**Remote camera cart for a media-art workshop**

**Who and why**
- A small workshop stages telepresence pieces in galleries. An operator in another room drives a camera among the visitors, and sees and hears them from eye height.
- We need a radio-controlled mobile camera cart with a panning camera. We build one a year and repair it ourselves, often on site.

**Use**
- Indoors, on smooth dry floors and 1:12 access ramps.
- Passes a 900 mm clear doorway and turns round inside a 2.5 m circle.
- Travels at 0.2 m/s or more.
- Pans at least 100 degrees each way from straight ahead, at 20 degrees/s or more.
- Lens 1.35 to 1.65 m above the floor, with a steady picture at rest.
- Stands on a 10 degree slope, facing any way, without tipping.
- Under 30 kg, for two people to lift.

**Power**
- 12 V rechargeable supply, 1.2 hours per charge at 20 W average.

**Must fit**
- Our 9 V, 3 W video camera: body 190 x 84 x 84 mm, C-mount lens, 1/4-20 tripod foot with pin hole to ISO 1222. The mount carries 2 kg.
- A four-channel model radio receiver. The operator's console is separate.

**Safety**
- A stop button 0.8 to 1.2 m above the floor cuts all three motions. Releasing it must not restart anything.
- Lost radio signal or a low battery also stops the motors.

**Service**
- Hand tools only. Worn parts must be obtainable from ordinary suppliers.

**Cost**
- Materials, bought parts and outside work under 5,000 euros, without our own labour or the camera.
- With one unit a year, there is nothing to spread tooling over.

The designer's answer:

**1. What the brief means in newtons**

I allow 30 kg, the brief's limit, with the full 2 kg on the camera mount.
- Ramp: 294 N x 0.083 = 24 N, plus about 6 N rolling resistance, gives 30 N at the tyre.
- Front wheel: I expect the centre of mass about 370 mm behind it on a 790 mm wheelbase, so it carries about 156 N. With friction of 0.8, the floor can push it sideways with 125 N.
- These loads are small. Tipping, sway and chain alignment matter more than strength.

**2. Three wheels, with the front one steered and driven**

- Four wheels would rock on an uneven floor or need suspension. Three always touch.
- Two driven rear wheels with a castor also need two motors, but the castor swings round at each reversal and jerks the picture.
- I steer and drive a single 216 mm front wheel. The 200 mm rear wheels run free, so no differential is needed.
- The track is 770 mm. Over the axle ends the cart is 842 mm wide, which leaves 29 mm a side in the doorway.
- Steering reaches 60 degrees each way. The rear axle's middle then turns on 790 / tan 60 = 456 mm, and the outermost point, an outrigger, on about 1.17 m.
- The two outriggers stand beside the front wheel, at the rear track and 20 mm off the floor. They are 25 mm square steel tube with a 1.5 mm wall, welded to the steering beam above the fork's sweep. If one carries the front's 156 N, its arm bends with 156 N x 0.365 m = 57 N m, or 55 MPa.

**3. Heavy things low, a light mast above**

- The base is welded 40 mm square steel tube. The mast is 50 mm square aluminium tube with a 2.5 mm wall, 1.6 kg. Steel tube with a 2 mm wall would weigh 3.7 kg.
- With 4 kg at its top, the mast alone sways at about 12 Hz (22.7 N/mm). A 40 mm tube of the same wall has half the stiffness and gives 8 Hz.
- The mast bolts to both steel flanges with M8 bolts through crush sleeves, so the tube can't collapse. A dowel and a diamond pin locate each flange.

**4. Pan from halfway up**

- A motor directly under the camera would be simpler, but it puts the motor's weight at 1.3 m. Turning the whole mast would need large bearings at its foot.
- I put the pan motor on an arm at 804 mm and turn the head through an 18 mm brass tube. At the 2.5 N m peak the tube twists about 0.3 degrees.
- The upper bearing carries the head. The lower one only guides, and the spindle slides in it, so the two don't fight over length.
- An M5 screw pinches the upper bearing in the top arm's slit end. A bonded one couldn't be changed with hand tools.
- The camera lead rises through the hollow rod and is only twisted by panning.

**5. One chain stage, used three times**

All three axes use ANSI 25 chain from 25 to 75 teeth. One chain size and one pinion type serve the cart, and both are ordinary spares.

| Axis | Gearmotor | At the axis | Needed |
|---|---|---|---|
| Drive | 1.35 N m, 60 rpm | 3.8 N m, 20 rpm | 30 N x 0.108 m = 3.2 N m |
| Steering | 1.6 N m, 15 rpm | 4.5 N m, 30 degrees/s | 0.8 x 156 N x 0.05 m / 4 = 1.6 N m |
| Pan | 0.36 N m, 12 rpm | 1 N m, 24 degrees/s | about 0.2 N m, head off balance on a ramp |

- The 5,000 euro limit decides the drive motor: a worm gearmotor of the windscreen-wiper type, which is made in large numbers. Without the chain stage, it would give 1.35 / 0.108 = 12.5 N, less than half of what the ramp asks.
- The large sprockets are 2.66 mm 7075-T6 sheet, which runs in the chain's 3.18 mm gap. The drive's 8 N m peak pulls the chain with 8 / 0.0758 = 106 N.
- Slots in the motors' mounting plates tension the chains.

**6. The fork and its short head tube**

- The fork is 100 mm wide inside. The chain runs 38 mm from the wheel's middle, about 10 mm clear of the tyre and 9 mm clear of the leg.
- Two 6002 bearings sit 34 mm apart in a steel tube welded through the beam. Their seats are bored after welding, because welding pulls the tube out of true.
- The 125 N side push, 337 mm below the lower bearing, makes 42 N m. That loads the bearings with about 1.4 kN and the 15 mm C45 shaft with 127 MPa in bending. A taller tube would load the bearings less but raise the beam or the sprocket above it.
- The steering axis meets the floor at the tyre's contact, so driving doesn't pull the steering round.

**7. Limits and stopping**

- On steering and pan, a cam trips a microswitch one degree past the range. A diode across each switch lets the motor drive back out. Screw heads meet a steel post about five degrees later.
- The stop button is on the mast at 1,000 mm, with the start button at 962 mm. Stop drops a self-holding relay and with it the motor relay, so release alone restarts nothing.
- The controller has to open the motor relay on lost signal or below 11 V. Its firmware isn't part of this design yet and must be written.

**8. Power and cables**

- A 12 V, 7 Ah lead battery lies on its side in the rear box. 7 x 12 = 84 Wh. At this rate I count on about 60%, so 50 Wh / 20 W = 2.5 hours. A 2.9 Ah one would fit a smaller box but last only 1.05 hours.
- Two cables leave the box by keyed connectors of 16 and 20 mm, so they can't be swapped. They end at plug-in terminal strips on mast and pan arm.
- The drive motor's lead hangs in a loop, with a clip on the can to keep it behind the tyre.

**9. Making one**

- Frame tubes, mast, pan arm, pan rod and platform: sawn and drilled stock tube. The base is welded and painted.
- Plates, sprockets, case and rear box: cut sheet, folded where needed. No tooling.
- Crown, pinion plate, bearing housing and top arm: milled from aluminium bar. The fork legs are sawn bar, drilled in a jig; one is also slotted for the drive motor.
- Axles, shafts, hubs, spacers and sleeves: turned. Journals are ground on the steering shaft and front axle.
- Driver and regulator boards: etched and soldered.
- Bought: wheels, gearmotors, pinions, chains, bearings, potentiometers, switches, battery, receiver, video transmitter, microphone and fasteners.

**10. Assembly and service**

1. Weld and paint the base and the steering beam with its outriggers; fit the rear wheels.
2. Pin and bolt the mast to the base, and the beam to the mast.
3. Fit steering bearings, switches, motor and pinion plate.
4. Build the fork complete with wheel, motor and chain; push its shaft up through the bearings. Add sprocket, nut, chain and sensor.
5. Fit the pan arm with its drive, then buttons and top arm; lower the rod through the arm and pinch its upper bearing.
6. Fit the rear box and battery before the head, so that weight goes in low first.
7. Build the head, plug in the harness, and test the stop circuit with the drive wheel raised.

The side panels come off with four screws each, and the battery is under the box lid.

**11. Check against the brief**

- Doorway 900 mm: met, 842 mm.
- Turning circle 2.5 m: met, about 2.35 m over the outriggers.
- Speed 0.2 m/s: met at the motor's rating, 20 rpm x 0.679 m = 0.23 m/s.
- 1:12 ramp: 35 N available for 30 N; to be tested, as is whether the worm and shorted motor hold the cart there. A sure hold is missed, because there is no wheel brake. The front wheel needs one, spring-applied whenever the motor relay opens, for 294 N x 0.174 x 0.108 m = 5.5 N m on 10 degrees at 30 kg. Its place beside the wheel, its release by hand and its coil, which costs running time, have to be worked out.
- Pan: met, 120 degrees each way at 24 degrees/s.
- Lens height: met, 1,500 mm.
- Steady picture: to be tested. The base's give will lower the 12 Hz.
- 10 degree slope: to be tested. With the centre of mass at 500 mm and the tipping line about 150 mm away, it tips onto an outrigger near 17 degrees.
- Under 30 kg: to be weighed. My budget was 21 kg; the pieces add up to about 27 kg, which leaves 3 kg for the changes called for here.
- 1.2 hours at 20 W from 12 V: met at 84 Wh x 0.6 / 20 W = 2.5 hours, and to be tested. The brake's coil must hold on 5 W: 84 Wh x 0.6 / 25 W = 2.0 hours, or 1.6 with a fifth lost to age.
- Camera and receiver: met. The mount has a 1/4-20 screw and pin, and a regulator gives 9 V. The 2 kg load is to be tested.
- Seeing and hearing from another room: to be tested. The head has a microphone and a transmitter for picture and sound, but their reach through walls isn't shown.
- Stop button height: met, 1,000 mm. Stop behaviour: to be tested. Lost-signal and low-battery stops: missed until the firmware is written, then to be tested.
- Hand tools only: missed until a hand-screwed press and puller go with the cart; neither is in the model yet. The bearings are pressed, and the tightest takes about 1.7 kN, which an M10 screw gives at 1.7 kN x 0.2 x 10 mm = 3.4 N m. The puller has knife edges, to start in the 1 mm gap over the upper pan bearing.
- Ordinary spares: met for bearings, chains and pinions; missed for the 75-tooth sprockets, which must be recut from sheet. Stock 60-tooth ones, bored and drilled to order, with 20-tooth pinions must replace them; that keeps 3 to 1 but moves the hard stops inward, where their clearance over the switches must be checked. For tyres, gearmotors and switches it isn't shown: suppliers' parts have to be named.
- 5,000 euros: not costed. Stock tube, cut sheet, three like chain stages and a windscreen-wiper type of drive motor serve it, but all parts and outside work must be priced before release.

A push of about 25 N at head height can lift a wheel. An outrigger then lands, and raises the tipping push to 262 N x 0.35 / 1.5 = 61 N. A ramp met 30 degrees askew rises 385 mm x 0.5 / 12 = 16 mm under the outriggers, so the driven wheel stays down. Beyond about 38 degrees an outrigger lands and can lift that wheel; higher or sprung feet have to be worked out. Safety is missed at the chains, which run unguarded within visitors' reach and need fixed sheet covers. How these pass the steering sensor's post, the pan rod and the tyre has to be worked out. The model below lacks the brake, the stock sprockets, the covers, the press and puller, and the boards' components; they must be in it before release.

Weak spot I accept: the drive has no encoder, so distance isn't measured.

design.py (build123d, millimetres) builds the pieces and their assembly, and ends with product, the parts list, where each made piece names the folder of its shop programs. Its other words: bodies: what moves as one, the first standing still; joins: how the copies of a body hold; joints: a tree, each at 0 in the pose drawn; couples: gears, screws, belts and cables; followers: pushed along until they touch; rolls: how it runs on the floor; cables: drawn only; order: each copy with the way it comes from, and how far; show: about six seconds of the product at work; along: threaded on before the wire is fixed; in_place: wound, tied or threaded where it sits; yearly: how many are made in a year; spec: the ratings, loads, sizes and flows of such a product; drives: what moves each axis; tools: tool points with their payload. Part 1 of 4:

FILE: design.py
"""Camera cart: a radio-controlled tricycle with one steered and driven wheel, a fixed mast and a panning video camera."""
import math
from collections import namedtuple
from functools import cache

from build123d import *


# ---------------------------------------------------------------- Layout: the mast stands on the origin, the front is -y
STEER_Y, REAR_Y, TRACK = -300, 490, 770
PAN_Y = 120
STEER_POSE, PAN_POSE = 12, 90  # degrees to the left of straight ahead
STEER_RANGE, PAN_RANGE = 60, 120  # each way from straight ahead
REAR_D, REAR_W, FRONT_D, FRONT_W, RIM_D = 200, 45, 216, 50, 140

# ---------------------------------------------------------------- Stock and standard sizes
TUBE, STEEL_WALL, CROSS_WALL, STEEL_R = 40, 2, 1.5, 4  # precision tube with a scarfed seam, walls
MAST, ALU_WALL, ALU_R, PLATFORM_WALL = 50, 2.5, 1, 2
CASE_T, BOX_T, SPROCKET_T, SHELF_T, PLATE_T, FLANGE_T = 1.21, 1.52, 2.66, 3.04, 4.76, 9.53  # sheet gauges
LEAD_IN, EDGE_BREAK, SLIP, PLUG_PLAY = 0.5, 0.3, 0.04, 0.4
SEAT_GRIP, SEAT_PLAY, SHAFT_GRIP, SHAFT_PLAY = 0.02, 0.03, 0.01, 0.01  # each bearing is pressed on one ring only: seats N7 or F7, journals m5 or g6
PITCH = {2: 0.4, 3: 0.5, 4: 0.7, 5: 0.8, 6: 1, 8: 1.25, 10: 1.5, 12: 1.75}  # ISO metric coarse
CLEAR = {2: 2.4, 3: 3.4, 4: 4.5, 5: 5.5, 6: 6.6, 8: 9}  # ISO 273 medium
WASHER = {4: (4.3, 9, 0.8), 5: (5.3, 10, 1), 6: (6.4, 12, 1.6), 8: (8.4, 16, 1.6), 10: (10.5, 20, 2), 12: (13, 24, 2.5)}  # ISO 7089
WIDE_WASHER = {5: (5.3, 15, 1.2), 6: (6.4, 18, 1.6), 8: (8.4, 24, 2)}  # ISO 7093, over a crush sleeve and the wall round it
SHAFT_D = 15  # the steering shaft and both pan spindles
Bearing = namedtuple("Bearing", "bore outside width")
WHEEL_BEARING, PINION_BEARING = Bearing(12, 32, 10), Bearing(10, 22, 6)  # 6201 and 6900
STEER_BEARING, SHAFT_BEARING = Bearing(SHAFT_D, 32, 9), Bearing(SHAFT_D, 28, 7)  # 6002 at the fork, 6902 at the pan rod
CLINCH_HOLE, GROMMET_HOLE, KEY_HOLE = 4.2, 10, 10  # self-clinching M3 parts, grommets, the way in for an M5 head
RivetNut = namedtuple("RivetNut", "d head length thread")
RIVET_NUT = {4: RivetNut(6, 7, 10, 6), 5: RivetNut(7, 8, 12, 7)}  # with a small countersunk head
DOWEL_D, DOWEL_L, DOWEL_OUT, DOWEL_FIT = 4, 10, 5, 0.02  # ISO 2338, tight in the mast and a slip fit in what it locates
DIAMOND_D, DIAMOND_LAND, DIAMOND_W = 3.96, 1, 2.8  # the head of each pair's second pin, which takes up 0.12 in the holes' distance

# ---------------------------------------------------------------- Frame
AXLE_Z, SPINE_Z, BEAM_Z, ARM_Z = REAR_D / 2, 121, 353, 804
MAST_FOOT, MAST_TOP, TOP_ARM_Z, TOP_ARM_H, TOP_ARM_END = 101, 1338, 1316, 25, 160
PAN_X, ARM_END, BEAM_NOSE = (MAST + TUBE) / 2, 215, 24
FLANGE_LAND, FLANGE_BOLTS, FLANGE_END, FLANGE_DOWELS = 5, 42, 15, (-16, 16)
SLEEVE_D, SLEEVE_HOLE = {4: 8, 5: 10, 6: 12, 8: 15}, {4: 8.2, 5: 10.2, 6: 12.2, 8: 15.5}  # crush sleeves for each size of bolt through an aluminium tube
TUBE_ROOT = MAST / 2 + FLANGE_T  # where the spine and the beam begin
SPINE_L, BEAM_L = REAR_Y + TUBE / 2 - TUBE_ROOT, -STEER_Y - TUBE_ROOT
NOTCH_Z = AXLE_Z + TUBE / 2 - SPINE_Z  # the spine is halved over the cross member
SPINE_CAP_H = 26
RIGGER, RIGGER_R, RIGGER_DROP, RIGGER_GAP, RIGGER_CAP = 25, 3, 3.5, 20, 3  # the outriggers' tube, how far it lies under the beam's middle, and its height off the floor
RIGGER_ARM_L, RIGGER_LEG_L = (TRACK + RIGGER - TUBE) / 2, BEAM_Z - RIGGER_DROP - RIGGER / 2 - RIGGER_GAP - RIGGER_CAP
ARM_BOLTS = [(-11, 9), (11, -9)]  # y, and height from the arm's middle
ARM_DOWELS = [(-15, -10), (15, 10)]
TOP_BOLTS, TOP_DOWELS, TOP_BOLT_Z = (-10, 10), (-19, 19), TOP_ARM_Z + 8
PINCH_Y, PINCH_SLIT = 147, 2  # the screw that closes the top arm's slit end on its bearing
FRONT_STRIP_Z, PAN_STRIP_Y, PAN_STRIP_RISE, STRIP_SCREWS, STRIP_L, STRIP_W, STRIP_H = 235, 182, 3, 47, 54, 14, 12
STRIP_POLES, STRIP_PITCH = 11, 3.5
THICK, THIN = 7, 3.5  # cables
CLIP_OFFSET, CLIP_T = 9, 0.8
SIDE_CLIPS, SIDE_CLIP_Z, TOP_CLIPS, MAST_CLIP_Z, BEAM_CLIP_Y = (95, 222), 124, (110, 270), 318, -100
MOTOR_CLIP_X, MOTOR_CLIP_Z, ARM_CLIP_Y, ARM_CLIP_DROP = -17, 213, 191, 11  # beside the two terminal strips
BUTTON_X, STOP_Z, STOP_D, START_Z, START_D = -7, 1000, 16, 962, 12  # at hand height on the mast's rear face
STOP_PLATE_W, STOP_PLATE_SCREWS, STOP_WAY, START_WAY, STOP_LEAD_Z = 34, (940, 1028), 25, 20, 832  # the ways in the mast clear the buttons' nuts

# ---------------------------------------------------------------- Axles
HUB_HALF, HUB_BORE = 20, 26  # over the wheel bearings; the shoulder between them
CROSS_HALF = TRACK / 2 - HUB_HALF - 8
PLUG_L, PLUG_LIP, PLUG_R, PLUG_SCREW = 40, 3, 3, 20
SHANK_D, SPACER_D, AXLE_THREAD = 18, 17, 10

# ---------------------------------------------------------------- Chain stages, all three alike: ANSI 25 chain, 3 to 1
CHAIN_PITCH, BUSH_D, CHAIN_GAP, CHAIN_W, LINK_H, LINK_WAIST = 6.35, 3.3, 3.18, 6.2, 5.8, 4.2
BIG_TEETH, SMALL_TEETH = 75, 25  # tooth counts
STEER_LINKS, DRIVE_LINKS, PAN_LINKS = 106, 96, 90  # the chains run open, without guards
PILOT_D, BOLT_CIRCLE, HUB_D, HUB_FLANGE, BOSS_D, BOSS_H, NOSE_D, LIP_D = 30, 45, 56, 5, 30, 12, 22, 24
SPROCKET_Z, CAM_H, CAM_R, LOBE_R, LOBE_HALF = 11, 10, 28.5, 35, 35  # above the plate that carries the switches
HUB_TOP = SPROCKET_Z + SPROCKET_T + HUB_FLANGE + BOSS_H
SET_SCREW_Z, CHAIN_Z = HUB_TOP - BOSS_H / 2, SPROCKET_Z + SPROCKET_T / 2
KEY, KEY_L, KEY_SEAT, KEY_WAY = 5, 20, 3, 2.3  # DIN 6885 for a 15 mm shaft
STOP_R, STEER_STOP, PAN_STOP, POST_D, POST_H, POST_FLOOR = 58, 75, 135, 12, 10, 4.5  # hard stops 5 degrees past the switches
SWITCH_R, SWITCH_L, SWITCH_W, SWITCH_H, SWITCH_HOLES, SWITCH_HOLE_X = 41, 20, 10, 6.4, 9.5, 7  # subminiature microswitches
LEVER_PIVOT, LEVER_L, LEVER_FREE, LEVER_SWING, ROLLER_D = Vector(-1.5, 8.5), 15, 34, 25, 4.8  # it trips 1 degree past the range, with 1 mm of overtravel
STEER_SWITCHES, PAN_SWITCHES = (90, -90), (30, -30)
MOTOR_SHAFT, MOTOR_FLAT, MOTOR_FLAT_L, SHAFT_WAY, PINION_T, PINION_HUB_D, PINION_HUB, TENSION = 10, 4, 16, 18, 2.8, 24, 10, 3
SHAFT_OUT = PINION_T / 2 + PINION_HUB + 1  # from a chain to the end of its small sprocket's shaft
POT_D, POT_H, POT_SHAFT_D, POT_SHAFT_L, POT_EARS, COUPLING_D, COUPLING_L = 28, 20, 6.35, 13, 38, 19, 25
POT_HOLE = 3.8  # with play to centre a potentiometer on its shaft
POT_STACK = POT_H + COUPLING_L + 2  # from a potentiometer's base to the shoulder of the shaft that it reads
SEAT_R, SEAT_ANGLE, FLANK_FACTOR = BUSH_D / 2 + 0.05, 132, 0.12  # the tooth gap of ISO 606


def pitch_radius(teeth):
    return CHAIN_PITCH / 2 / math.sin(math.pi / teeth)


def chain_runs(centres):
    """The angle at which the chain leaves the sprockets, and the links on the large one, on a straight run and on the small one."""
    step = pitch_radius(BIG_TEETH) - pitch_radius(SMALL_TEETH)
    leave = math.acos(step / centres)
    return leave, BIG_TEETH * (1 - leave / math.pi), centres * math.sin(leave) / CHAIN_PITCH, SMALL_TEETH * leave / math.pi


def chain_centres(links):
    """The centre distance at which a chain of so many links is taut."""
    centres = links * CHAIN_PITCH / 4
    for _ in range(30):
        _, big, straight, small = chain_runs(centres)
        centres += (links - big - 2 * straight - small) * CHAIN_PITCH / 2
    return round(centres, 2)


STEER_CENTRES, DRIVE_CENTRES, PAN_CENTRES = map(chain_centres, (STEER_LINKS, DRIVE_LINKS, PAN_LINKS))

# ---------------------------------------------------------------- Steering
STEER_DECK_Z = BEAM_Z + TUBE / 2 + SHELF_T
HEAD_TUBE_D, HEAD_TUBE_BORE, HEAD_TUBE_PLAY, WELD_ROOM = 35.6, 28, 0.2, 2.7  # welded through the beam
LOWER_SEAT, UPPER_SEAT = BEAM_Z - TUBE / 2, STEER_DECK_Z  # the head tube's ends, flush with its bearings
BEARING_GAP = UPPER_SEAT - LOWER_SEAT - 2 * STEER_BEARING.width
SHAFT_HEAD_D, SHAFT_HEAD_H, SHIM_D = 22, 4, 21
SWITCH_RING, SWITCH_TAIL, SWITCH_WING, SWITCH_WING_W, SWITCH_PLATE_SCREW = 28, 68, 54, 24, 38
STEER_MOTOR_Y = STEER_Y + STEER_CENTRES
STEER_MOTOR_Z = BEAM_Z - TUBE / 2 - PLATE_T
GEARBOX_W, GEARBOX_H, GEARBOX_NOSE, GEARBOX_TAIL, CAN_OFFSET, STEER_CAN_D, STEER_CAN_FOOT = 74, 28, 32, 90, 56, 66, 112
STEER_MOTOR_SCREWS = [(x, y) for x in (-29, 29) for y in (-18, 74)]
STEER_SHAFT_L, SOCKET_SHAFT_D, SOCKET_SHAFT_L, SOCKET_DEPTH, PINION_WAY = 25, 18, 30, 20, 25  # the gear motor's own shaft, and the pinion shaft's socket on it
PINION_PLATE_W, PINION_PLATE_T, PINION_PLATE_L, PINION_PLATE_SCREWS, PINION_SLOT, PINION_LIP = 30, 8, 96, (-38, 38), 4.8, 18
PINION_SHOULDER_D, PINION_FLOAT = 13, 0.5  # the gear motor locates the pinion shaft, which floats in its bearing
POT_POST_Y, POT_POST_W, POT_POST_T, POT_POST_TOP, POT_ARM_NOSE = -203, 40, 30, 487, 26
POT_POST_SCREWS = (-10, 10)

# ---------------------------------------------------------------- Fork: x along the axle, y rearward
FORK_GAP, LEG_T, LEG_W, LEG_FOOT, CROWN_Z, CROWN_H, CROWN_SCREWS, CROWN_PIN = 100, 20, 40, 78, 303, 28, 22, 5
CROWN_SPARE, LEG_SPARES = (24, 322), (256, 300)  # open tapped holes in the front faces: x and z, and z
FRONT_Z, LEG_L, FORK_HALF = FRONT_D / 2, CROWN_Z + CROWN_H - LEG_FOOT, FORK_GAP / 2 + LEG_T
DRIVE_Z, DRIVE_CHAIN_X, DRIVE_HUB_FACE = FRONT_Z + DRIVE_CENTRES, 38, 24
DRIVE_PLATE_Y, DRIVE_PLATE_Z, DRIVE_PLATE_SLOTS = (-25, 48), (-58, 79), (-44, 70)  # from the motor's shaft
DRIVE_MOTOR_CIRCLE, NECK_D, NECK_L, DRIVE_CLIP_R = 50, 16, 22, 16  # the gearbox's neck carries its outer bearing
DRIVE_TAKE_UP, DRIVE_LET_OFF = 6.5, 1.5  # the motor's travel from the new chain's centres: more than two links' worth
WORM_BOX_Z, WORM_BOX_T, WORM_OFFSET, DRIVE_CAN_D, DRIVE_CAN_END = (-32, 58), 32, 20, 50, 135

# ---------------------------------------------------------------- Pan drive: x of its plate points to the mast
HOUSING_H, HOUSING_NOSE, HOUSING_TAIL, HOUSING_BOLT = 10, 68, 48, -40
PAN_DECK_Z = ARM_Z + TUBE / 2 + HOUSING_H + PLATE_T
PAN_MOTOR_ANGLE, PAN_BOX_W, PAN_BOX_H, PAN_CAN_D, PAN_CAN_END, PAN_WORM = 210, 48, 79, 40, 101, 20
PAN_MOTOR_AT = Vector(PAN_CENTRES, 0).rotate(Axis.Z, PAN_MOTOR_ANGLE)
EAR_R, EAR_W, EAR_T = 40, 10, 6  # the gearbox's three ears reach out from under its sprocket and chain
PAN_MOTOR_SCREWS = [Vector(EAR_R, 0).rotate(Axis.Z, PAN_MOTOR_ANGLE + turn) for turn in (-90, 0, 90)]
DECK_HALF, DECK_EDGE, BEARING_TOP = 40, 10, -7.2  # the plate round the switches and the ears; the foot bearing from its top
BRACKET_Z, BRACKET_W = 710, 40
BRACKET_H, BRACKET_R, BRACKET_SCREWS, BRACKET_SCREW_Z = 40, 8, 22, 28  # its foot on the mast
ROD_D, ROD_WALL, ROD_FOOT_GRIP, ROD_HEAD_GRIP, ROD_PIN, ROD_PIN_L, ROD_PIN_AT = 18, 1.5, 20, 38, 4, 4, (12, 31)
FOOT_FLOAT, ROD_TOP_GAP = 1.5, 0.5  # the head hangs in the top bearing, and the lower spindle slides in the other
ROD_FOOT, TOP_SEAT = PAN_DECK_Z + HUB_TOP + FOOT_FLOAT, TOP_ARM_Z + TOP_ARM_H - SHAFT_BEARING.width
LEAD_BORE, LINER_BORE, SPINDLE_FLAT, SPINDLE_FLAT_L = 10, 8, 0.7, 9  # the liner passes the camera lead with its plug
CAGE_D, CAGE_TOP, WINDOW_Z, WINDOW_BACK, LEAD_CLIP_Z = 24, 782, (761, 779), 9.5, 795  # the lead rises into the spindle from an open window under the arm
SPINDLE_FOOT = BRACKET_Z + POT_STACK - POT_SHAFT_L
TURRET_D, TURRET_T, TURRET_GAP, TURRET_PILOT, TURRET_SCREWS = 38, 4, 1, 14, 21
PLATFORM_Z = TOP_SEAT + SHAFT_BEARING.width + TURRET_GAP + TURRET_T

# ---------------------------------------------------------------- Head: x along the line of sight, from the pan axis
PLATFORM_BACK, PLATFORM_FRONT = -145, 155
CASE_BACK, CASE_FRONT, CASE_W, CASE_H, CASE_LIP, CASE_SCREW_IN = -160, 68, 112, 156, 20, 12
CASE_Z, SHELL_W = PLATFORM_Z + TUBE, CASE_W - 2 * CASE_T
PANEL_SCREWS, WALL_SCREWS = (CASE_BACK + 25, CASE_FRONT - 25), (-32, 32)
LENS_Z, LENS_D, LENS_L, NOSE_W, NOSE_H, NOSE_L = 114, 46, 36, 80, 62, 4
CAMERA_BACK, CAMERA_W, CAMERA_TOP, CAMERA_FOOT, TRIPOD_X = -125, 84, 152, 5, -35
TRIPOD_D, TRIPOD_OUT, TRIPOD_SOCKET, TRIPOD_PIN, TRIPOD_PIN_D, TRIPOD_PIN_HOLE = 6.35, 4.5, 5.5, 14, 4.5, 5  # ISO 1222: 1/4-20 UNC, with the pin on the mount
TRIPOD_SCREW_L, TRIPOD_WASHER = 9.5, (6.7, 14, 2)
HEAD_PILLARS = [(x, y) for x in (-112, 35) for y in (-34, 34)]
FEED_HOLE_X = -36
REGULATOR_AT, REGULATOR_L, REGULATOR_W = (-82, 0), 56, 44
REGULATOR_HOLES = [(x, y) for x in (-24, 24) for y in (-18, 18)]
REGULATOR_PLUGS = {"supply": (22, 7), "camera": (-22, 0), "transmitter": (22, -7)}
SENDER_L, SENDER_W, SENDER_SCREWS, AERIAL_L = 80, 30, (-130, -80), 35
MIC_D, THUMB_SCREW, KNOB_D, KNOB_H = 14, 13, 16, 7
MIC_L, MIC_PLUG_L, MIC_SCREW = 30, 28, 20

# ---------------------------------------------------------------- Rear box: from its underside, over the spine's middle
BOX_Y, BOX_RIGHT, BOX_LEFT, BOX_W, BOX_H, LID_OVER, LID_R = 470, -90, 162, 130, 69, 8, 10
BOX_Z, BOX_SPACER_L = SPINE_Z + TUBE / 2, SPINE_Z - AXLE_Z
PILLAR_D, PILLAR_L, LID_PILLAR_L, PILLAR_THREAD = 10, 58.48, BOX_H - BOX_T, 14
BOX_PILLARS = [(-80, 26), (150, 26)]
BATTERY_L, BATTERY_W, BATTERY_H, BATTERY_PLAY, PAD_T, FINGER_GAP = 94, 151, 65, 0.3, 3.5, 22  # fingers reach both its ends
BATTERY_AT = (BOX_LEFT - BOX_T - FINGER_GAP - BATTERY_W / 2, -BOX_W / 2 + BOX_T + BATTERY_PLAY + BATTERY_L / 2)
FENCE_L, FENCE_FOOT, FENCE_H, FENCE_SCREWS, FENCE_SCREW_Y, FENCE_SLIDE = 36, 18.5, 18, 22, 11.5, 1.5  # each slides up to a battery of any tolerance
DRIVER_AT, DRIVER_L, DRIVER_W, STANDOFF_L, BOARD_T = (-42, 0), 52, 100, 8, 1.6
DRIVER_HOLES = [(x, y) for x in (-22, 22) for y in (-46, 46)]
DRIVER_PLUGS = {"battery": (12, 37), "switch": (12, 45.5), "receiver": (-21.5, 26), "motors": (-9.5, -37), "steering": (-21.5, 0), "pan": (12.5, -37)}  # no two alike
SOCKET_Z, SOCKET_FLAT = 38, 0.7  # the flat keeps a socket from turning
SOCKET_X, SOCKET_D = {"pan": -24, "front": -64}, {"pan": 16, "front": 20}  # two sizes, so that the plugs can't be swapped
PANEL_PARTS = {"fuse": (-50, 44, 16), "jack": (-28, 44, 8), "aerial": (-76, 44, 8)}  # x, z and thread in the rear wall
VENT_D, VENT_Z, VENTS = 5, 50, range(-40, 41, 20)  # in the right wall, for the board's heat and the battery's gas
TOGGLE_AT, TOGGLE_D = (-32, 0), 6
RECEIVER_Y, RECEIVER_Z, RECEIVER = -8, 16, (45, 24, 18)  # on the right wall

X, Y, Z = Vector(1, 0, 0), Vector(0, 1, 0), Vector(0, 0, 1)
ON, UNDER = (Align.CENTER, Align.CENTER, Align.MIN), (Align.CENTER, Align.CENTER, Align.MAX)


# ================================================================ Features that many pieces share
def seat(point, normal, x_dir=None):
    """A place on a face, with z along the face's normal."""
    return Location(Plane(origin=point, x_dir=x_dir, z_dir=normal))


def polar(radius, angle):
    return Vector(radius, 0).rotate(Axis.Z, angle)


def square(side):
    return [(i * side / 2, j * side / 2) for i in (-1, 1) for j in (-1, 1)]


Drilling = namedtuple("Drilling", "at along d depth tapped blind sink reamed")


def drilled(at, along, d, depth, sink=0):
    return Drilling(Vector(at), along, d, depth, False, False, sink, False)


def reamed(at, along, d, depth, blind=False, lead_in=LEAD_IN):
    return Drilling(Vector(at), along, d, depth, False, blind, d + 2 * lead_in, True)


def dowel_hole(at, along, depth, fit=DOWEL_FIT, blind=False):
    return reamed(at, along, DOWEL_D + fit, depth, blind, EDGE_BREAK)


def tapped(at, along, d, depth, blind=False):
    return Drilling(Vector(at), along, d, depth, True, blind, 0, False)


def rivet_hole(at, along, wall, size=4):
    return drilled(at, along, RIVET_NUT[size].d, wall, sink=RIVET_NUT[size].head)


def sleeved(at, along, bolt, side, wall):
    """A bolt's way across a tube: its crush sleeve passes the near wall and stands on the far one."""
    return [drilled(at, along, SLEEVE_HOLE[bolt], wall), drilled(Vector(at) + along * side, -along, CLEAR[bolt], wall)]


def core_hole(hole):
    """Diameter and depth of the drill under a blind thread or a reamed hole."""
    if hole.reamed:
        return round(hole.d - 0.3, 1) if hole.d < 13 else hole.d - 0.5, hole.depth + (0.5 if hole.blind else 2)
    return round(hole.d - PITCH[hole.d] + 0.01, 1), hole.depth + 3 * PITCH[hole.d]


def drill_point(d):
    return d / 2 / math.tan(math.radians(59))


def cut_holes(holes):
    for hole in holes:
        with Locations(seat(hole.at, -hole.along)):
            Cylinder(hole.d / 2, hole.depth, align=UNDER, mode=Mode.SUBTRACT)
            if hole.sink:
                Cone(hole.d / 2, hole.sink / 2, (hole.sink - hole.d) / 2, align=UNDER, mode=Mode.SUBTRACT)
            if hole.blind:
                d, depth = core_hole(hole)
                Cylinder(d / 2, depth, align=UNDER, mode=Mode.SUBTRACT)
                with Locations((0, 0, -depth)):
                    Cone(0, d / 2, drill_point(d), align=UNDER, mode=Mode.SUBTRACT)


def tube_section(plane, side, wall, radius):
    with BuildSketch(plane) as section:
        RectangleRounded(side, side, radius)
        if radius > wall:
            RectangleRounded(side - 2 * wall, side - 2 * wall, radius - wall, mode=Mode.SUBTRACT)
        else:
            Rectangle(side - 2 * wall, side - 2 * wall, mode=Mode.SUBTRACT)
    return section.sketch


Step = namedtuple("Step", "d to kind", defaults=("",))  # one diameter of a turned piece, up to a height: plain, a "thread" or a "relief"
Turned = namedtuple("Turned", "start steps bore bore_from edge", defaults=(0, None, LEAD_IN))  # a bore runs through, or is drilled from the top down to bore_from


def lead_in(piece, step):
    return round(0.75 * PITCH[step.d], 1) if step.kind == "thread" else piece.edge


def outline(piece, reliefs=True):
    """Radius and height round the outside of a turned piece, with a chamfer on each end and shoulder."""
    points, z, steps = [], piece.start, piece.steps
    for k, step in enumerate(steps):
        below, above = steps[k - 1].d if k else 0, steps[k + 1].d if k + 1 < len(steps) else 0
        if step.kind == "relief":
            r = (step.d if reliefs else min(below, above)) / 2
            points += [(r, z), (r, step.to)]
        else:
            beyond = [steps[j].d if 0 <= j < len(steps) else 0 for j in (k - 2, k + 2)]
            below = beyond[0] if k and steps[k - 1].kind == "relief" else below
            above = beyond[1] if above and steps[k + 1].kind == "relief" else above
            r, c = step.d / 2, lead_in(piece, step)
            points += [(max(r - c, below / 2), z), (r, z + c)] if below < step.d else [(r, z)]
            points += [(r, step.to - c), (max(r - c, above / 2), step.to)] if above < step.d else [(r, step.to)]
        z = step.to
    return [p for k, p in enumerate(points) if not k or p != points[k - 1]]


def half_section(piece):
    top, r, c = piece.steps[-1].to, piece.bore / 2, piece.edge
    if not piece.bore:
        inside = [(0, top), (0, piece.start)]
    elif piece.bore_from is None:
        inside = [(r + c, top), (r, top - c), (r, piece.start + c), (r + c, piece.start)]
    else:
        inside = [(r + c, top), (r, top - c), (r, piece.bore_from), (0, piece.bore_from - drill_point(piece.bore)), (0, piece.start)]
    return profile(outline(piece) + inside)


def profile(points, plane=Plane.XZ):
    with BuildSketch(plane) as section:
        with BuildLine():
            Polyline(*points, close=True)
        make_face()
    return section.sketch


def ring(d, bore, length):
    """A sleeve or spacer: its edges are only broken, so that its ends bear."""
    return Turned(0, [Step(d, length)], bore, edge=EDGE_BREAK)


def turned(piece, holes=()):
    with BuildPart() as part:
        revolve(half_section(piece), Axis.Z)
        cut_holes(holes)
    return part.part


def bend_section(edge, outward, t, height, radius=None):
    """The section of a wall folded up square from the base's flat edge, to an inner radius of one thickness unless another is given."""
    r = radius or t
    with BuildSketch(Plane(origin=edge, x_dir=outward, z_dir=outward.cross(Z))) as section:
        with BuildLine():
            RadiusArc((0, 0), (r + t, r + t), -r - t)
            Polyline((r + t, r + t), (r + t, height), (r, height), (r, r + t))
            RadiusArc((r, r + t), (0, t), r)
            Line((0, t), (0, 0))
        make_face()
    return section.sketch


CORNER_GAP = 0.2


def tray_wall(t, length, height, edge):
    """A wall above its bend, with its three cut edges broken on both faces."""
    with BuildPart() as wall:
        Box(t, length, height, align=ON)
        if edge:
            chamfer(wall.edges().filter_by(Axis.Z) + wall.edges().filter_by(Axis.Y).group_by(Axis.Z)[-1], edge)
    return wall.part


def fold_tray(x0, x1, width, t, walls, edge=0):
    """A floor from x0 to x1 with four walls of the heights (-x, +x, -y, +y); the walls reach on into the open corners."""
    middle, length = (x0 + x1) / 2, x1 - x0
    with Locations((middle, 0)):
        Box(length - 4 * t, width - 4 * t, t, align=ON)
    for outward, height in zip((-X, X, -Y, Y), walls):
        reach, span = (length / 2, width) if outward.X else (width / 2, length)
        extrude(bend_section(X * middle + outward * (reach - 2 * t), outward, t, 3 * t), amount=span / 2 - 2 * t, both=True)
        with Locations(seat(X * middle + outward * (reach - t / 2) + Z * 2 * t, Z, outward)):
            add(tray_wall(t, span - 2 * t - 2 * CORNER_GAP, height - 2 * t, edge))


def toothed(teeth):
    """The outline of a sprocket for ANSI 25 chain, with a gap on +x."""
    pitch, r = 360 / teeth, pitch_radius(teeth)
    tip_r, flank_r = CHAIN_PITCH * (0.6 + 1 / math.tan(math.pi / teeth)) / 2, FLANK_FACTOR * BUSH_D * (teeth + 2)
    bush, outward = polar(r, 0), polar(1, 180 - (SEAT_ANGLE - 90 / teeth) / 2)
    seat_end, flank_centre = bush + outward * SEAT_R, bush + outward * (SEAT_R + flank_r)
    reach = flank_centre.length
    tip = polar(tip_r, math.degrees(math.atan2(flank_centre.Y, flank_centre.X) - math.acos((reach**2 + tip_r**2 - flank_r**2) / (2 * reach * tip_r))))
    across = lambda p: Vector(p.X, -p.Y)
    with BuildSketch() as wheel:
        with BuildLine():
            for k in range(teeth):
                turn = lambda p, more=0: p.rotate(Axis.Z, (k + more) * pitch)
                RadiusArc(turn(across(tip)), turn(across(seat_end)), -flank_r)
                ThreePointArc(turn(across(seat_end)), turn(bush - X * SEAT_R), turn(seat_end))
                RadiusArc(turn(seat_end), turn(tip), -flank_r)
                Line(turn(tip), turn(across(tip), 1))
        make_face()
    return wheel.sketch


# ================================================================ Frame
CROSS_HOLES = [drilled((s * (CROSS_HALF - PLUG_SCREW), 0, -TUBE / 2), Z, CLEAR[6], CROSS_WALL) for s in (-1, 1)] + [
    drilled((x, y + BOX_Y - REAR_Y, s * TUBE / 2), -Z * s, d, CROSS_WALL) for s, d in ((1, CLEAR[5]), (-1, KEY_HOLE)) for x, y in BOX_PILLARS]


def make_cross_member():
    with BuildPart() as part:
        extrude(tube_section(Plane.YZ, TUBE, CROSS_WALL, STEEL_R), amount=CROSS_HALF, both=True)
        cut_holes(CROSS_HOLES)
    return part.part


SPINE_HOLES = [rivet_hole((TUBE / 2, y - TUBE_ROOT, SIDE_CLIP_Z - SPINE_Z), -X, STEEL_WALL) for y in SIDE_CLIPS] + [
    rivet_hole((-CLIP_OFFSET, y - TUBE_ROOT, TUBE / 2), -Z, STEEL_WALL) for y in TOP_CLIPS]


def make_spine():
    with BuildPart() as part:
        extrude(tube_section(Plane.ZX, TUBE, STEEL_WALL, STEEL_R), amount=SPINE_L)
        with Locations((0, SPINE_L - TUBE / 2, NOTCH_Z)):
            Box(TUBE, TUBE, TUBE, align=UNDER, mode=Mode.SUBTRACT)
        cut_holes(SPINE_HOLES)
    return part.part


def make_spine_cap():
    with BuildPart() as part:
        with BuildSketch():
            RectangleRounded(TUBE - STEEL_WALL, SPINE_CAP_H, 3)
        extrude(amount=SPROCKET_T)
    return part.part


BEAM_HOLES = [
    drilled((0, STEER_CENTRES, TUBE / 2), -Z, PINION_WAY, TUBE),
    *[rivet_hole((0, y, TUBE / 2), -Z, STEEL_WALL, 5) for y in (SWITCH_PLATE_SCREW, STOP_R)],
    *[rivet_hole((0, STEER_CENTRES + y, TUBE / 2), -Z, STEEL_WALL) for y in PINION_PLATE_SCREWS],
    *[drilled((x, POT_POST_Y - STEER_Y, s * TUBE / 2), -Z * s, d, STEEL_WALL) for s, d in ((1, CLEAR[5]), (-1, KEY_HOLE)) for x in POT_POST_SCREWS],
    rivet_hole((-TUBE / 2, BEAM_CLIP_Y - STEER_Y, 0), X, STEEL_WALL)]


def make_steering_beam():
    with BuildPart() as part:
        extrude(tube_section(Plane.ZX.offset(-BEAM_NOSE), TUBE, STEEL_WALL, STEEL_R), amount=BEAM_NOSE + BEAM_L)
        Hole((HEAD_TUBE_D + HEAD_TUBE_PLAY) / 2)
        cut_holes(BEAM_HOLES)
    return part.part


def make_outrigger_arm():
    with BuildPart() as part:
        extrude(tube_section(Plane.YZ, RIGGER, CROSS_WALL, RIGGER_R), amount=RIGGER_ARM_L)
    return part.part


def make_outrigger_leg():
    with BuildPart() as part:
        extrude(tube_section(Plane.XY, RIGGER, CROSS_WALL, RIGGER_R), amount=RIGGER_LEG_L)
    return part.part


FLANGE_HOLES = [tapped((0, y, FLANGE_T), -Z, 8, FLANGE_T) for y in (0, FLANGE_BOLTS)] + [dowel_hole((x, FLANGE_BOLTS, 0), Z, FLANGE_T) for x in FLANGE_DOWELS]


def make_flange():
    near, far = -TUBE / 2 - FLANGE_LAND, FLANGE_BOLTS + FLANGE_END
    with BuildPart() as part:
        with BuildSketch():
            with Locations((0, (near + far) / 2)):
                RectangleRounded(MAST, far - near, 3)
        extrude(amount=FLANGE_T)
        cut_holes(FLANGE_HOLES)
    return part.part


def make_steering_motor_plate():
    with BuildPart() as part:
        with BuildSketch():
            with Locations((0, (GEARBOX_TAIL - GEARBOX_NOSE) / 2)):
                RectangleRounded(GEARBOX_W + 4, GEARBOX_TAIL + GEARBOX_NOSE, 6)
            Circle(PINION_WAY / 2, mode=Mode.SUBTRACT)
            with Locations(*STEER_MOTOR_SCREWS):
                SlotCenterToCenter(2 * TENSION, CLEAR[5], rotation=90, mode=Mode.SUBTRACT)
        extrude(amount=PLATE_T)
    return part.part


# Each flange bolt: the mast's face that its head bears on, and its height.
MAST_BOLTS = [(-Y, SPINE_Z), (-Y, SPINE_Z + FLANGE_BOLTS), (Y, BEAM_Z), (Y, BEAM_Z - FLANGE_BOLTS)]
# Each pin: where it leaves the mast, and which way. A round dowel locates each flange and each arm, and a diamond pin keeps it from turning.
DOWELS = [*[(-face * MAST / 2 + Vector(x, 0, z), -face) for face, z in MAST_BOLTS[1::2] for x in FLANGE_DOWELS],
          *[(Vector(MAST / 2, y, ARM_Z + z), X) for y, z in ARM_DOWELS], *[(Vector(MAST / 2, y, TOP_BOLT_Z), X) for y in TOP_DOWELS]]
DOWEL_PAIRS = list(zip(DOWELS[::2], DOWELS[1::2]))
MAST_HOLES = [
    *[dowel_hole(at, -way, ALU_WALL, -DOWEL_FIT) for at, way in DOWELS],
    *[hole for face, z in MAST_BOLTS for hole in sleeved(face * MAST / 2 + Z * z, -face, 8, MAST, ALU_WALL)],
    *[hole for y, z in ARM_BOLTS for hole in sleeved((-MAST / 2, y, ARM_Z + z), X, 6, MAST, ALU_WALL)],
    *[hole for y in TOP_BOLTS for hole in sleeved((-MAST / 2, y, TOP_BOLT_Z), X, 6, MAST, ALU_WALL)],
    *[drilled((BUTTON_X, MAST / 2, z), -Y, d, ALU_WALL) for z, d in ((STOP_Z, STOP_WAY), (START_Z, START_WAY), (STOP_LEAD_Z, GROMMET_HOLE))],
    *[rivet_hole((BUTTON_X, MAST / 2, z), -Y, ALU_WALL) for z in STOP_PLATE_SCREWS],
    rivet_hole((MAST / 2, 0, MAST_CLIP_Z + CLIP_OFFSET), -X, ALU_WALL),
    rivet_hole((MOTOR_CLIP_X, MAST / 2, MOTOR_CLIP_Z), -Y, ALU_WALL),
    *[rivet_hole((s * BRACKET_SCREWS / 2, MAST / 2, BRACKET_Z + BRACKET_SCREW_Z - PLATE_T), -Y, ALU_WALL) for s in (-1, 1)],
    *[tapped((0, MAST / 2, FRONT_STRIP_Z + s * STRIP_SCREWS / 2), -Y, 3, ALU_WALL) for s in (-1, 1)]]


def make_mast():
    with BuildPart() as part:
        extrude(tube_section(Plane.XY.offset(MAST_FOOT), MAST, ALU_WALL, ALU_R), amount=MAST_TOP - MAST_FOOT)
        chamfer(part.faces().filter_by(Plane.XY).edges(), EDGE_BREAK)  # filed at the saw: the mast is too long to tumble
        cut_holes(MAST_HOLES)
    return part.part


def make_stop_plate():
    """The yellow ground of the stop button, which stands on the origin; it carries the start button too."""
    low, high = (z - STOP_Z for z in STOP_PLATE_SCREWS)
    with BuildPart() as part:
        with BuildSketch():
            with Locations((0, (low + high) / 2)):
                RectangleRounded(STOP_PLATE_W, high - low + 16, 4)
            Circle(STOP_D / 2 + 0.1, mode=Mode.SUBTRACT)
            with Locations((0, START_Z - STOP_Z)):
                Circle(START_D / 2 + 0.1, mode=Mode.SUBTRACT)
            with Locations((0, low), (0, high)):
                Circle(CLEAR[4] / 2, mode=Mode.SUBTRACT)
        extrude(amount=BOX_T)
    return part.part


CRUSH_SLEEVE, MAST_SLEEVE = ring(SLEEVE_D[8], 8.5, MAST - ALU_WALL), ring(SLEEVE_D[6], 6.4, MAST - ALU_WALL)


def make_crush_sleeve():
    return turned(CRUSH_SLEEVE)


def make_mast_sleeve():
    return turned(MAST_SLEEVE)


# ================================================================ Axles
PLUG_HOLES = [drilled((0, -TUBE / 2 + CROSS_WALL, -PLUG_SCREW), Y, CLEAR[6], TUBE / 2 - CROSS_WALL)]


def plug_width(wall):
    return TUBE - 2 * wall - PLUG_PLAY


def plug_sections(wall):
    """The lip of a plug for square tube, and its body, which lies on the tube's lower wall."""
    with BuildSketch() as lip:
        RectangleRounded(TUBE, TUBE, STEEL_R)
    with BuildSketch() as body:
        with Locations((0, -PLUG_PLAY / 2)):
            RectangleRounded(plug_width(wall), plug_width(wall), PLUG_R)
    return lip.sketch, body.sketch


def tube_plug(wall, length, bore, holes):
    lip, body = plug_sections(wall)
    with BuildPart() as part:
        extrude(lip, amount=PLUG_LIP)
        extrude(body, amount=-length)
        with Locations((0, 0, PLUG_LIP)):
            Hole(bore / 2)
        chamfer(part.faces().sort_by(Axis.Z)[0].edges() + part.faces().sort_by(Axis.Z)[-1].inner_wires()[0].edges(), LEAD_IN)
        cut_holes(holes)
    return part.part


def make_axle_plug():
    return tube_plug(CROSS_WALL, PLUG_L, SHANK_D, PLUG_HOLES)


STUB_SHOULDER = TRACK / 2 - HUB_HALF - CROSS_HALF
STUB_AXLE = Turned(-PLUG_L, [
    Step(SHANK_D - SLIP, STUB_SHOULDER), Step(WHEEL_BEARING.bore - 0.6, STUB_SHOULDER + 1.5, "relief"), Step(WHEEL_BEARING.bore, STUB_SHOULDER + 2 * HUB_HALF - 1),
    Step(7.7, STUB_SHOULDER + 2 * HUB_HALF + 2, "relief"), Step(AXLE_THREAD, STUB_SHOULDER + 2 * HUB_HALF + 16, "thread")])
STUB_HOLES = [tapped((0, -SHANK_D / 2, -PLUG_SCREW), Y, 6, SHANK_D)]


def make_stub_axle():
    return turned(STUB_AXLE, STUB_HOLES)


FRONT_AXLE = Turned(-FORK_HALF - 16, [
    Step(AXLE_THREAD, -FORK_HALF - 2, "thread"), Step(7.7, -FORK_HALF + 1, "relief"), Step(WHEEL_BEARING.bore, FORK_HALF - 1),
    Step(7.7, FORK_HALF + 2, "relief"), Step(AXLE_THREAD, FORK_HALF + 16, "thread")])


def make_front_axle():
    return turned(FRONT_AXLE)


HUB_SPACER = ring(SPACER_D, WHEEL_BEARING.bore + 0.2, 2 * (HUB_HALF - WHEEL_BEARING.width))
FORK_SPACER = ring(SPACER_D, WHEEL_BEARING.bore + 0.2, FORK_GAP / 2 - HUB_HALF)


def make_hub_spacer():
    return turned(HUB_SPACER)


def make_fork_spacer():
    return turned(FORK_SPACER)


# ================================================================ Chain stages
BOLT_PLACES = [polar(BOLT_CIRCLE / 2, 45 + 90 * k) for k in range(4)]
STOP_PLACES = {angle: [polar(STOP_R, s * angle) for s in (-1, 1)] for angle in (STEER_STOP, PAN_STOP)}


def plate_sprocket(stop_places):
    with BuildPart() as part:
        extrude(toothed(BIG_TEETH), amount=SPROCKET_T)
        Hole(PILOT_D / 2 + 0.1)
        with Locations(*BOLT_PLACES):
            Hole(CLEAR[5] / 2)
        if stop_places:
            with Locations(*stop_places):
                Hole(CLEAR[4] / 2)
    return part.part


def make_large_sprocket():
    return plate_sprocket(STOP_PLACES[STEER_STOP] + STOP_PLACES[PAN_STOP])


def make_wheel_sprocket():
    return plate_sprocket([])


FLANGE_Z = SPROCKET_Z + SPROCKET_T
SPROCKET_HUB = Turned(0, [Step(NOSE_D, SPROCKET_Z - CAM_H), Step(PILOT_D - SLIP, FLANGE_Z - 1.5), Step(PILOT_D - 0.8, FLANGE_Z, "relief"),
                                    Step(HUB_D, FLANGE_Z + HUB_FLANGE), Step(BOSS_D, HUB_TOP)], SHAFT_D + 0.03)
HUB_HOLES = [drilled(p + Z * (FLANGE_Z + HUB_FLANGE), -Z, CLEAR[5], HUB_FLANGE) for p in BOLT_PLACES] + [
    tapped((0, BOSS_D / 2, SET_SCREW_Z), -Y, 5, BOSS_D / 2 - 5)]


def make_sprocket_hub():
    with BuildPart() as part:
        revolve(half_section(SPROCKET_HUB), Axis.Z)
        with BuildSketch():
            Rectangle(SHAFT_D / 2 + KEY_WAY, KEY, align=(Align.MIN, Align.CENTER))
        extrude(amount=HUB_TOP, mode=Mode.SUBTRACT)
        cut_holes(HUB_HOLES)
    return part.part


def cam_section():
    """A base circle with one lobe on -x, reached by tangent ramps."""
    foot = LOBE_HALF + math.degrees(math.acos(CAM_R / LOBE_R))
    with BuildSketch() as section:
        with BuildLine():
            base = ThreePointArc(polar(CAM_R, 180 + foot), polar(CAM_R, 0), polar(CAM_R, 180 - foot))
            lobe = ThreePointArc(polar(LOBE_R, 180 - LOBE_HALF), polar(LOBE_R, 180), polar(LOBE_R, 180 + LOBE_HALF))
            Line(base @ 1, lobe @ 0)
            Line(lobe @ 1, base @ 0)
        make_face()
    return section.sketch


CAM_HOLES = [tapped(p + Z * CAM_H, -Z, 5, CAM_H) for p in BOLT_PLACES]


def make_limit_cam():
    with BuildPart() as part:
        extrude(cam_section(), amount=CAM_H)
        Hole(PILOT_D / 2)
        chamfer(part.faces().sort_by(Axis.Z)[-1].inner_wires()[0].edges(), LEAD_IN)
        cut_holes(CAM_HOLES)
    return part.part


STOP_POST = ring(POST_D, CLEAR[5], POST_H)
POST_RECESS = 9  # for the screw's head


def make_stop_post():
    with BuildPart() as part:
        revolve(half_section(STOP_POST), Axis.Z)
        with Locations((0, 0, POST_FLOOR)):
            Cylinder(POST_RECESS / 2, POST_H, align=ON, mode=Mode.SUBTRACT)
    return part.part


CARRIER_FACE = DRIVE_CHAIN_X - SPROCKET_T / 2
SPROCKET_CARRIER = Turned(HUB_HALF, [
    Step(WHEEL_BEARING.outside - SEAT_GRIP - SLIP, DRIVE_HUB_FACE - 1.5), Step(WHEEL_BEARING.outside - 0.8, DRIVE_HUB_FACE, "relief"), Step(HUB_D, CARRIER_FACE),
    Step(PILOT_D - 0.8, CARRIER_FACE + 1.5, "relief"), Step(PILOT_D - SLIP, CARRIER_FACE + 4)], 25)
CARRIER_HOLES = [drilled(p + Z * CARRIER_FACE, -Z, CLEAR[5], CARRIER_FACE - DRIVE_HUB_FACE) for p in BOLT_PLACES]


def make_sprocket_carrier():
    return turned(SPROCKET_CARRIER, CARRIER_HOLES)


# ================================================================ Steering
def bar_section(x0, x1, width, radius=0):
    with BuildSketch() as section:
        with Locations(((x0 + x1) / 2, 0)):
            RectangleRounded(x1 - x0, width, radius) if radius else Rectangle(x1 - x0, width)
    return section.sketch


def bearing_seat(at, along, bearing, fit=-SEAT_GRIP, depth=0):
    return drilled(at, along, bearing.outside + fit, depth or bearing.width, sink=bearing.outside + fit + 2 * EDGE_BREAK)


HEAD_TUBE = ring(HEAD_TUBE_D, HEAD_TUBE_BORE, UPPER_SEAT - LOWER_SEAT)
HEAD_TUBE_SEATS = [bearing_seat((0, 0, z), way, STEER_BEARING) for z, way in ((0, Z), (UPPER_SEAT - LOWER_SEAT, -Z))]


def make_head_tube():
    return turned(HEAD_TUBE, HEAD_TUBE_SEATS)


INNER_SPACER = ring(20, SHAFT_D + 0.2, BEARING_GAP)  # faced to the length of the head tube's shoulder


def make_inner_spacer():
    return turned(INNER_SPACER)


STEER_NUT_Z, STEER_SHOULDER = STEER_DECK_Z + HUB_TOP, POT_POST_TOP - POT_STACK
STEERING_SHAFT = Turned(CROWN_Z - SHAFT_HEAD_H, [  # plain from the crown to the hub, where it bends most; its nut clamps the whole stack on its head
    Step(SHAFT_HEAD_D, CROWN_Z), Step(SHAFT_D - 0.6, CROWN_Z + 1.5, "relief"), Step(SHAFT_D - SHAFT_PLAY, STEER_NUT_Z - 1.5),
    Step(9.4, STEER_NUT_Z + 2, "relief"), Step(12, STEER_SHOULDER, "thread"), Step(POT_SHAFT_D, STEER_SHOULDER + POT_SHAFT_L)])
KEY_Z = STEER_NUT_Z - 5 - KEY_L / 2
SHAFT_HOLES = [drilled((SHAFT_D / 2, 0, CROWN_Z + CROWN_H / 2), -X, CROWN_PIN, SHAFT_D)]


def make_steering_shaft():
    with BuildPart() as part:
        revolve(half_section(STEERING_SHAFT), Axis.Z)
        with BuildSketch(Plane.YZ.offset(SHAFT_D / 2 - KEY_SEAT)):
            with Locations((0, KEY_Z)):
                SlotOverall(KEY_L, KEY, rotation=90)
        extrude(amount=KEY, mode=Mode.SUBTRACT)
        cut_holes(SHAFT_HOLES)
    return part.part


# The steering pinion's shaft, from the gearbox's face: a socket on the gear motor's shaft, and a journal right under the sprocket.
STEER_SHAFT_Z = STEER_DECK_Z + CHAIN_Z - STEER_MOTOR_Z  # gearbox face to chain
SOCKET_SHAFT_FOOT = STEER_SHAFT_L + 1 - SOCKET_DEPTH
PINION_SHAFT_L = STEER_SHAFT_Z + SHAFT_OUT - SOCKET_SHAFT_FOOT
PINION_SHOULDER = PLATE_T + TUBE + PINION_PLATE_T - PINION_BEARING.width - PINION_FLOAT - SOCKET_SHAFT_FOOT
PINION_SHAFT = Turned(-PINION_SHAFT_L, [Step(MOTOR_SHAFT - SHAFT_PLAY, -PINION_SHOULDER), Step(PINION_SHOULDER_D, -SOCKET_SHAFT_L), Step(SOCKET_SHAFT_D, 0)])
PINION_SOCKET = reamed((0, 0, 0), -Z, MOTOR_SHAFT, SOCKET_DEPTH, blind=True)
PINION_SHAFT_SCREW = Vector(SOCKET_SHAFT_D / 2, 0, -SOCKET_DEPTH / 2)
PINION_SHAFT_HOLES = [tapped(PINION_SHAFT_SCREW, -X, 5, SOCKET_SHAFT_D / 2 - MOTOR_FLAT + 1)]


def make_pinion_shaft():
    """With its socket upward."""
    with BuildPart() as part:
        revolve(half_section(PINION_SHAFT), Axis.Z)
        with Locations((MOTOR_FLAT, 0, -PINION_SHAFT_L)):
            Box(MOTOR_SHAFT, MOTOR_SHAFT, MOTOR_FLAT_L, align=(Align.MIN, Align.CENTER, Align.MIN), mode=Mode.SUBTRACT)
        cut_holes([PINION_SOCKET, *PINION_SHAFT_HOLES])
    return part.part


PINION_SEAT = bearing_seat((0, 0, PINION_PLATE_T), -Z, PINION_BEARING, -SEAT_GRIP / 2)


def make_pinion_plate():
    """It slides with the steering motor, and is screwed down last."""
    with BuildPart() as part:
        with BuildSketch():
            Rectangle(PINION_PLATE_W, PINION_PLATE_L)
            Circle(PINION_LIP / 2, mode=Mode.SUBTRACT)
            with Locations(*[(0, y) for y in PINION_PLATE_SCREWS]):
                SlotCenterToCenter(2 * TENSION, PINION_SLOT, rotation=90, mode=Mode.SUBTRACT)
        extrude(amount=PINION_PLATE_T)
        cut_holes([PINION_SEAT])
    return part.part


def switch_places(angles):
    """Switches at mid height; the second of a pair is turned over, so that the lobe runs along each lever toward its roller."""
    return [Rot(0, 0, angle) * Pos(SWITCH_R, 0, SWITCH_H / 2) * Rot(0 if angle > 0 else 180, 0, 0) for angle in angles]


def switch_screws(angles):
    return [Vector(SWITCH_R + SWITCH_HOLE_X, s * SWITCH_HOLES / 2).rotate(Axis.Z, angle) for angle in angles for s in (-1, 1)]


SWITCH_PLATE_HOLES = [tapped(p + Z * SHELF_T, -Z, 2, SHELF_T) for p in switch_screws(STEER_SWITCHES)]


def make_switch_plate():
    with BuildPart() as part:
        with BuildSketch() as plan:
            Circle(SWITCH_RING)
            Rectangle(SWITCH_TAIL, TUBE - 2 * STEEL_R, align=(Align.MIN, Align.CENTER))
            Rectangle(SWITCH_WING_W, 2 * SWITCH_WING)
            fillet(plan.vertices().filter_by(lambda v: abs(v.Y) > 1), 2.5)
            Circle(HEAD_TUBE_D / 2 + WELD_ROOM, mode=Mode.SUBTRACT)
            with Locations((SWITCH_PLATE_SCREW, 0), (STOP_R, 0)):
                Circle(CLEAR[5] / 2, mode=Mode.SUBTRACT)
        extrude(amount=SHELF_T)
        cut_holes(SWITCH_PLATE_HOLES)
    return part.part


POT_POST_H, POT_REACH = POT_POST_TOP - BEAM_Z - TUBE / 2, POT_POST_Y - STEER_Y
POT_POST_HOLES = [tapped((x, 0, z), way, 5, 14, blind=True) for z, way in ((0, Z), (POT_POST_H, -Z)) for x in POT_POST_SCREWS]


def make_pot_post():
    with BuildPart() as part:
        Box(POT_POST_W, POT_POST_T, POT_POST_H, align=ON)
        cut_holes(POT_POST_HOLES)
    return part.part


def make_pot_arm():
    near, far = POT_POST_T / 2, -POT_REACH - POT_ARM_NOSE
    with BuildPart() as part:
        with BuildSketch():
            with Locations((0, (near + far) / 2)):
                RectangleRounded(POT_POST_W, near - far, 6)
            with Locations(*[(x, 0) for x in POT_POST_SCREWS]):
                Circle(CLEAR[5] / 2, mode=Mode.SUBTRACT)
            with Locations(*[(0, s * POT_EARS / 2 - POT_REACH) for s in (-1, 1)]):
                Circle(POT_HOLE / 2, mode=Mode.SUBTRACT)
        extrude(amount=PLATE_T)
    return part.part


# ================================================================ Fork
CROWN_HOLES = [drilled((0, -LEG_W / 2, CROWN_H / 2), Y, CROWN_PIN, LEG_W), tapped((CROWN_SPARE[0], -LEG_W / 2, CROWN_SPARE[1] - CROWN_Z), Y, 5, 6, blind=True)] + [
    tapped((s * FORK_GAP / 2, y * CROWN_SCREWS / 2, CROWN_H / 2), -X * s, 6, 18, blind=True) for s in (-1, 1) for y in (-1, 1)]

def make_crown():
    with BuildPart() as part:
        extrude(bar_section(-FORK_GAP / 2, FORK_GAP / 2, LEG_W), amount=CROWN_H)
        cut_holes([reamed((0, 0, CROWN_H), -Z, SHAFT_D, CROWN_H), reamed((0, 0, 0), Z, SHAFT_D, CROWN_H), *CROWN_HOLES])
    return part.part


LEG_HOLES = [reamed((LEG_T, 0, FRONT_Z), -X, WHEEL_BEARING.bore + 0.1, LEG_T)] + [
    drilled((LEG_T, y * CROWN_SCREWS / 2, CROWN_Z + CROWN_H / 2), -X, CLEAR[6], LEG_T, sink=13.44) for y in (-1, 1)]  # ISO 10642 heads
MOTOR_LEG_HOLES = LEG_HOLES + [tapped((LEG_T, 0, DRIVE_Z + z), -X, 5, 13, blind=True) for z in DRIVE_PLATE_SLOTS] + [
    tapped((LEG_T / 2, -LEG_W / 2, z), Y, 5, 6, blind=True) for z in LEG_SPARES]
DRIVE_TRAVEL, DRIVE_SHIFT = DRIVE_TAKE_UP + DRIVE_LET_OFF, (DRIVE_TAKE_UP - DRIVE_LET_OFF) / 2  # and where its middle lies


def fork_leg(holes):
    with BuildPart() as part:
        with BuildSketch(Plane.XY.offset(LEG_FOOT)):
            Rectangle(LEG_T, LEG_W, align=(Align.MIN, Align.CENTER))
        extrude(amount=LEG_L)
        cut_holes(holes)
    return part.part


def make_fork_leg():
    return fork_leg(LEG_HOLES)


def make_motor_leg():
    with BuildPart() as part:
        add(fork_leg(MOTOR_LEG_HOLES))
        with BuildSketch(Plane.YZ):
            with Locations((0, DRIVE_Z + DRIVE_SHIFT)):
                SlotCenterToCenter(DRIVE_TRAVEL, SHAFT_WAY, rotation=90)
        extrude(amount=LEG_T, mode=Mode.SUBTRACT)
    return part.part


DRIVE_MOTOR_SCREWS = [polar(DRIVE_MOTOR_CIRCLE / 2, 120 * k) for k in range(3)]
DRIVE_PLATE_HOLES = [drilled(p, Z, CLEAR[5], PLATE_T, sink=11.2) for p in DRIVE_MOTOR_SCREWS]  # ISO 10642 heads


def make_drive_motor_plate():
    (x0, x1), (y0, y1) = DRIVE_PLATE_Y, DRIVE_PLATE_Z
    with BuildPart() as part:
        with BuildSketch():
            with Locations(((x0 + x1) / 2, (y0 + y1) / 2)):
                RectangleRounded(x1 - x0, y1 - y0, 6)
            Circle(NECK_D / 2 + 0.15, mode=Mode.SUBTRACT)
            with Locations(*[(0, y - DRIVE_SHIFT) for y in DRIVE_PLATE_SLOTS]):
                SlotCenterToCenter(DRIVE_TRAVEL, CLEAR[5], rotation=90, mode=Mode.SUBTRACT)
        extrude(amount=PLATE_T)
        cut_holes(DRIVE_PLATE_HOLES)
    return part.part


# ================================================================ Pan drive
ARM_HOLES = [
    drilled((0, PAN_Y, TUBE / 2), -Z, LIP_D, TUBE),
    *[hole for x in (STOP_R, HOUSING_BOLT) for hole in sleeved((0, PAN_Y - x, -TUBE / 2), Z, 5, TUBE, ALU_WALL)],
    *[hole for y, z in ARM_BOLTS for hole in sleeved((TUBE / 2, y, z), -X, 6, TUBE, ALU_WALL)],
    rivet_hole((TUBE / 2, ARM_CLIP_Y, -ARM_CLIP_DROP), -X, ALU_WALL),
    rivet_hole((-TUBE / 2, PAN_Y - CLIP_OFFSET, LEAD_CLIP_Z - ARM_Z), X, ALU_WALL),
    *[dowel_hole((-TUBE / 2, y, z), X, ALU_WALL) for y, z in ARM_DOWELS],
    *[tapped((TUBE / 2, PAN_STRIP_Y + s * STRIP_SCREWS / 2, PAN_STRIP_RISE), -X, 3, ALU_WALL) for s in (-1, 1)]]


def make_pan_arm():
    with BuildPart() as part:
        extrude(tube_section(Plane.ZX.offset(-MAST / 2), TUBE, ALU_WALL, ALU_R), amount=ARM_END + MAST / 2)
        cut_holes(ARM_HOLES)
    return part.part


ARM_SLEEVE, HOUSING_SLEEVE = ring(SLEEVE_D[6], 6.4, TUBE - ALU_WALL), ring(SLEEVE_D[5], 5.2, TUBE - ALU_WALL)


def make_arm_sleeve():
    return turned(ARM_SLEEVE)


def make_housing_sleeve():
    return turned(HOUSING_SLEEVE)


HOUSING_SEAT = bearing_seat((0, 0, 0), Z, SHAFT_BEARING, depth=HOUSING_H + PLATE_T + BEARING_TOP)
HOUSING_HOLES = [drilled((x, 0, 0), Z, CLEAR[5], HOUSING_H) for x in (STOP_R, HOUSING_BOLT)]


def make_foot_housing():
    with BuildPart() as part:
        extrude(bar_section(-HOUSING_TAIL, HOUSING_NOSE, TUBE), amount=HOUSING_H)
        Hole(LIP_D / 2)
        cut_holes([HOUSING_SEAT, *HOUSING_HOLES])
    return part.part


PAN_PLATE_HOLES = [tapped(p + Z * PLATE_T, -Z, 2, PLATE_T) for p in switch_screws(PAN_SWITCHES)]


def make_pan_plate():
    far, edge = EAR_R + DECK_EDGE, DECK_EDGE + TENSION
    ears = [PAN_MOTOR_AT + Vector(x, y).rotate(Axis.Z, PAN_MOTOR_ANGLE) for x, y in ((-edge, -far), (edge, -far), (far, -edge), (far, edge), (edge, far), (-edge, far))]
    with BuildPart() as part:
        with BuildSketch() as plan:
            Polygon((HOUSING_NOSE, TUBE / 2), (DECK_HALF, DECK_HALF), (0, TUBE / 2), (-HOUSING_TAIL, TUBE / 2), *ears, (DECK_HALF, -DECK_HALF), (HOUSING_NOSE, -TUBE / 2), align=None)
            fillet(plan.vertices(), 6)
            Circle(LIP_D / 2, mode=Mode.SUBTRACT)
            with Locations((STOP_R, 0), (HOUSING_BOLT, 0)):
                Circle(CLEAR[5] / 2, mode=Mode.SUBTRACT)
            with Locations(PAN_MOTOR_AT):
                Circle(SHAFT_WAY / 2, mode=Mode.SUBTRACT)
                with Locations(*PAN_MOTOR_SCREWS):
                    SlotCenterToCenter(2 * TENSION, CLEAR[4] + 0.3, rotation=PAN_MOTOR_ANGLE, mode=Mode.SUBTRACT)
        extrude(amount=PLATE_T)
        cut_holes(PAN_PLATE_HOLES)
    return part.part
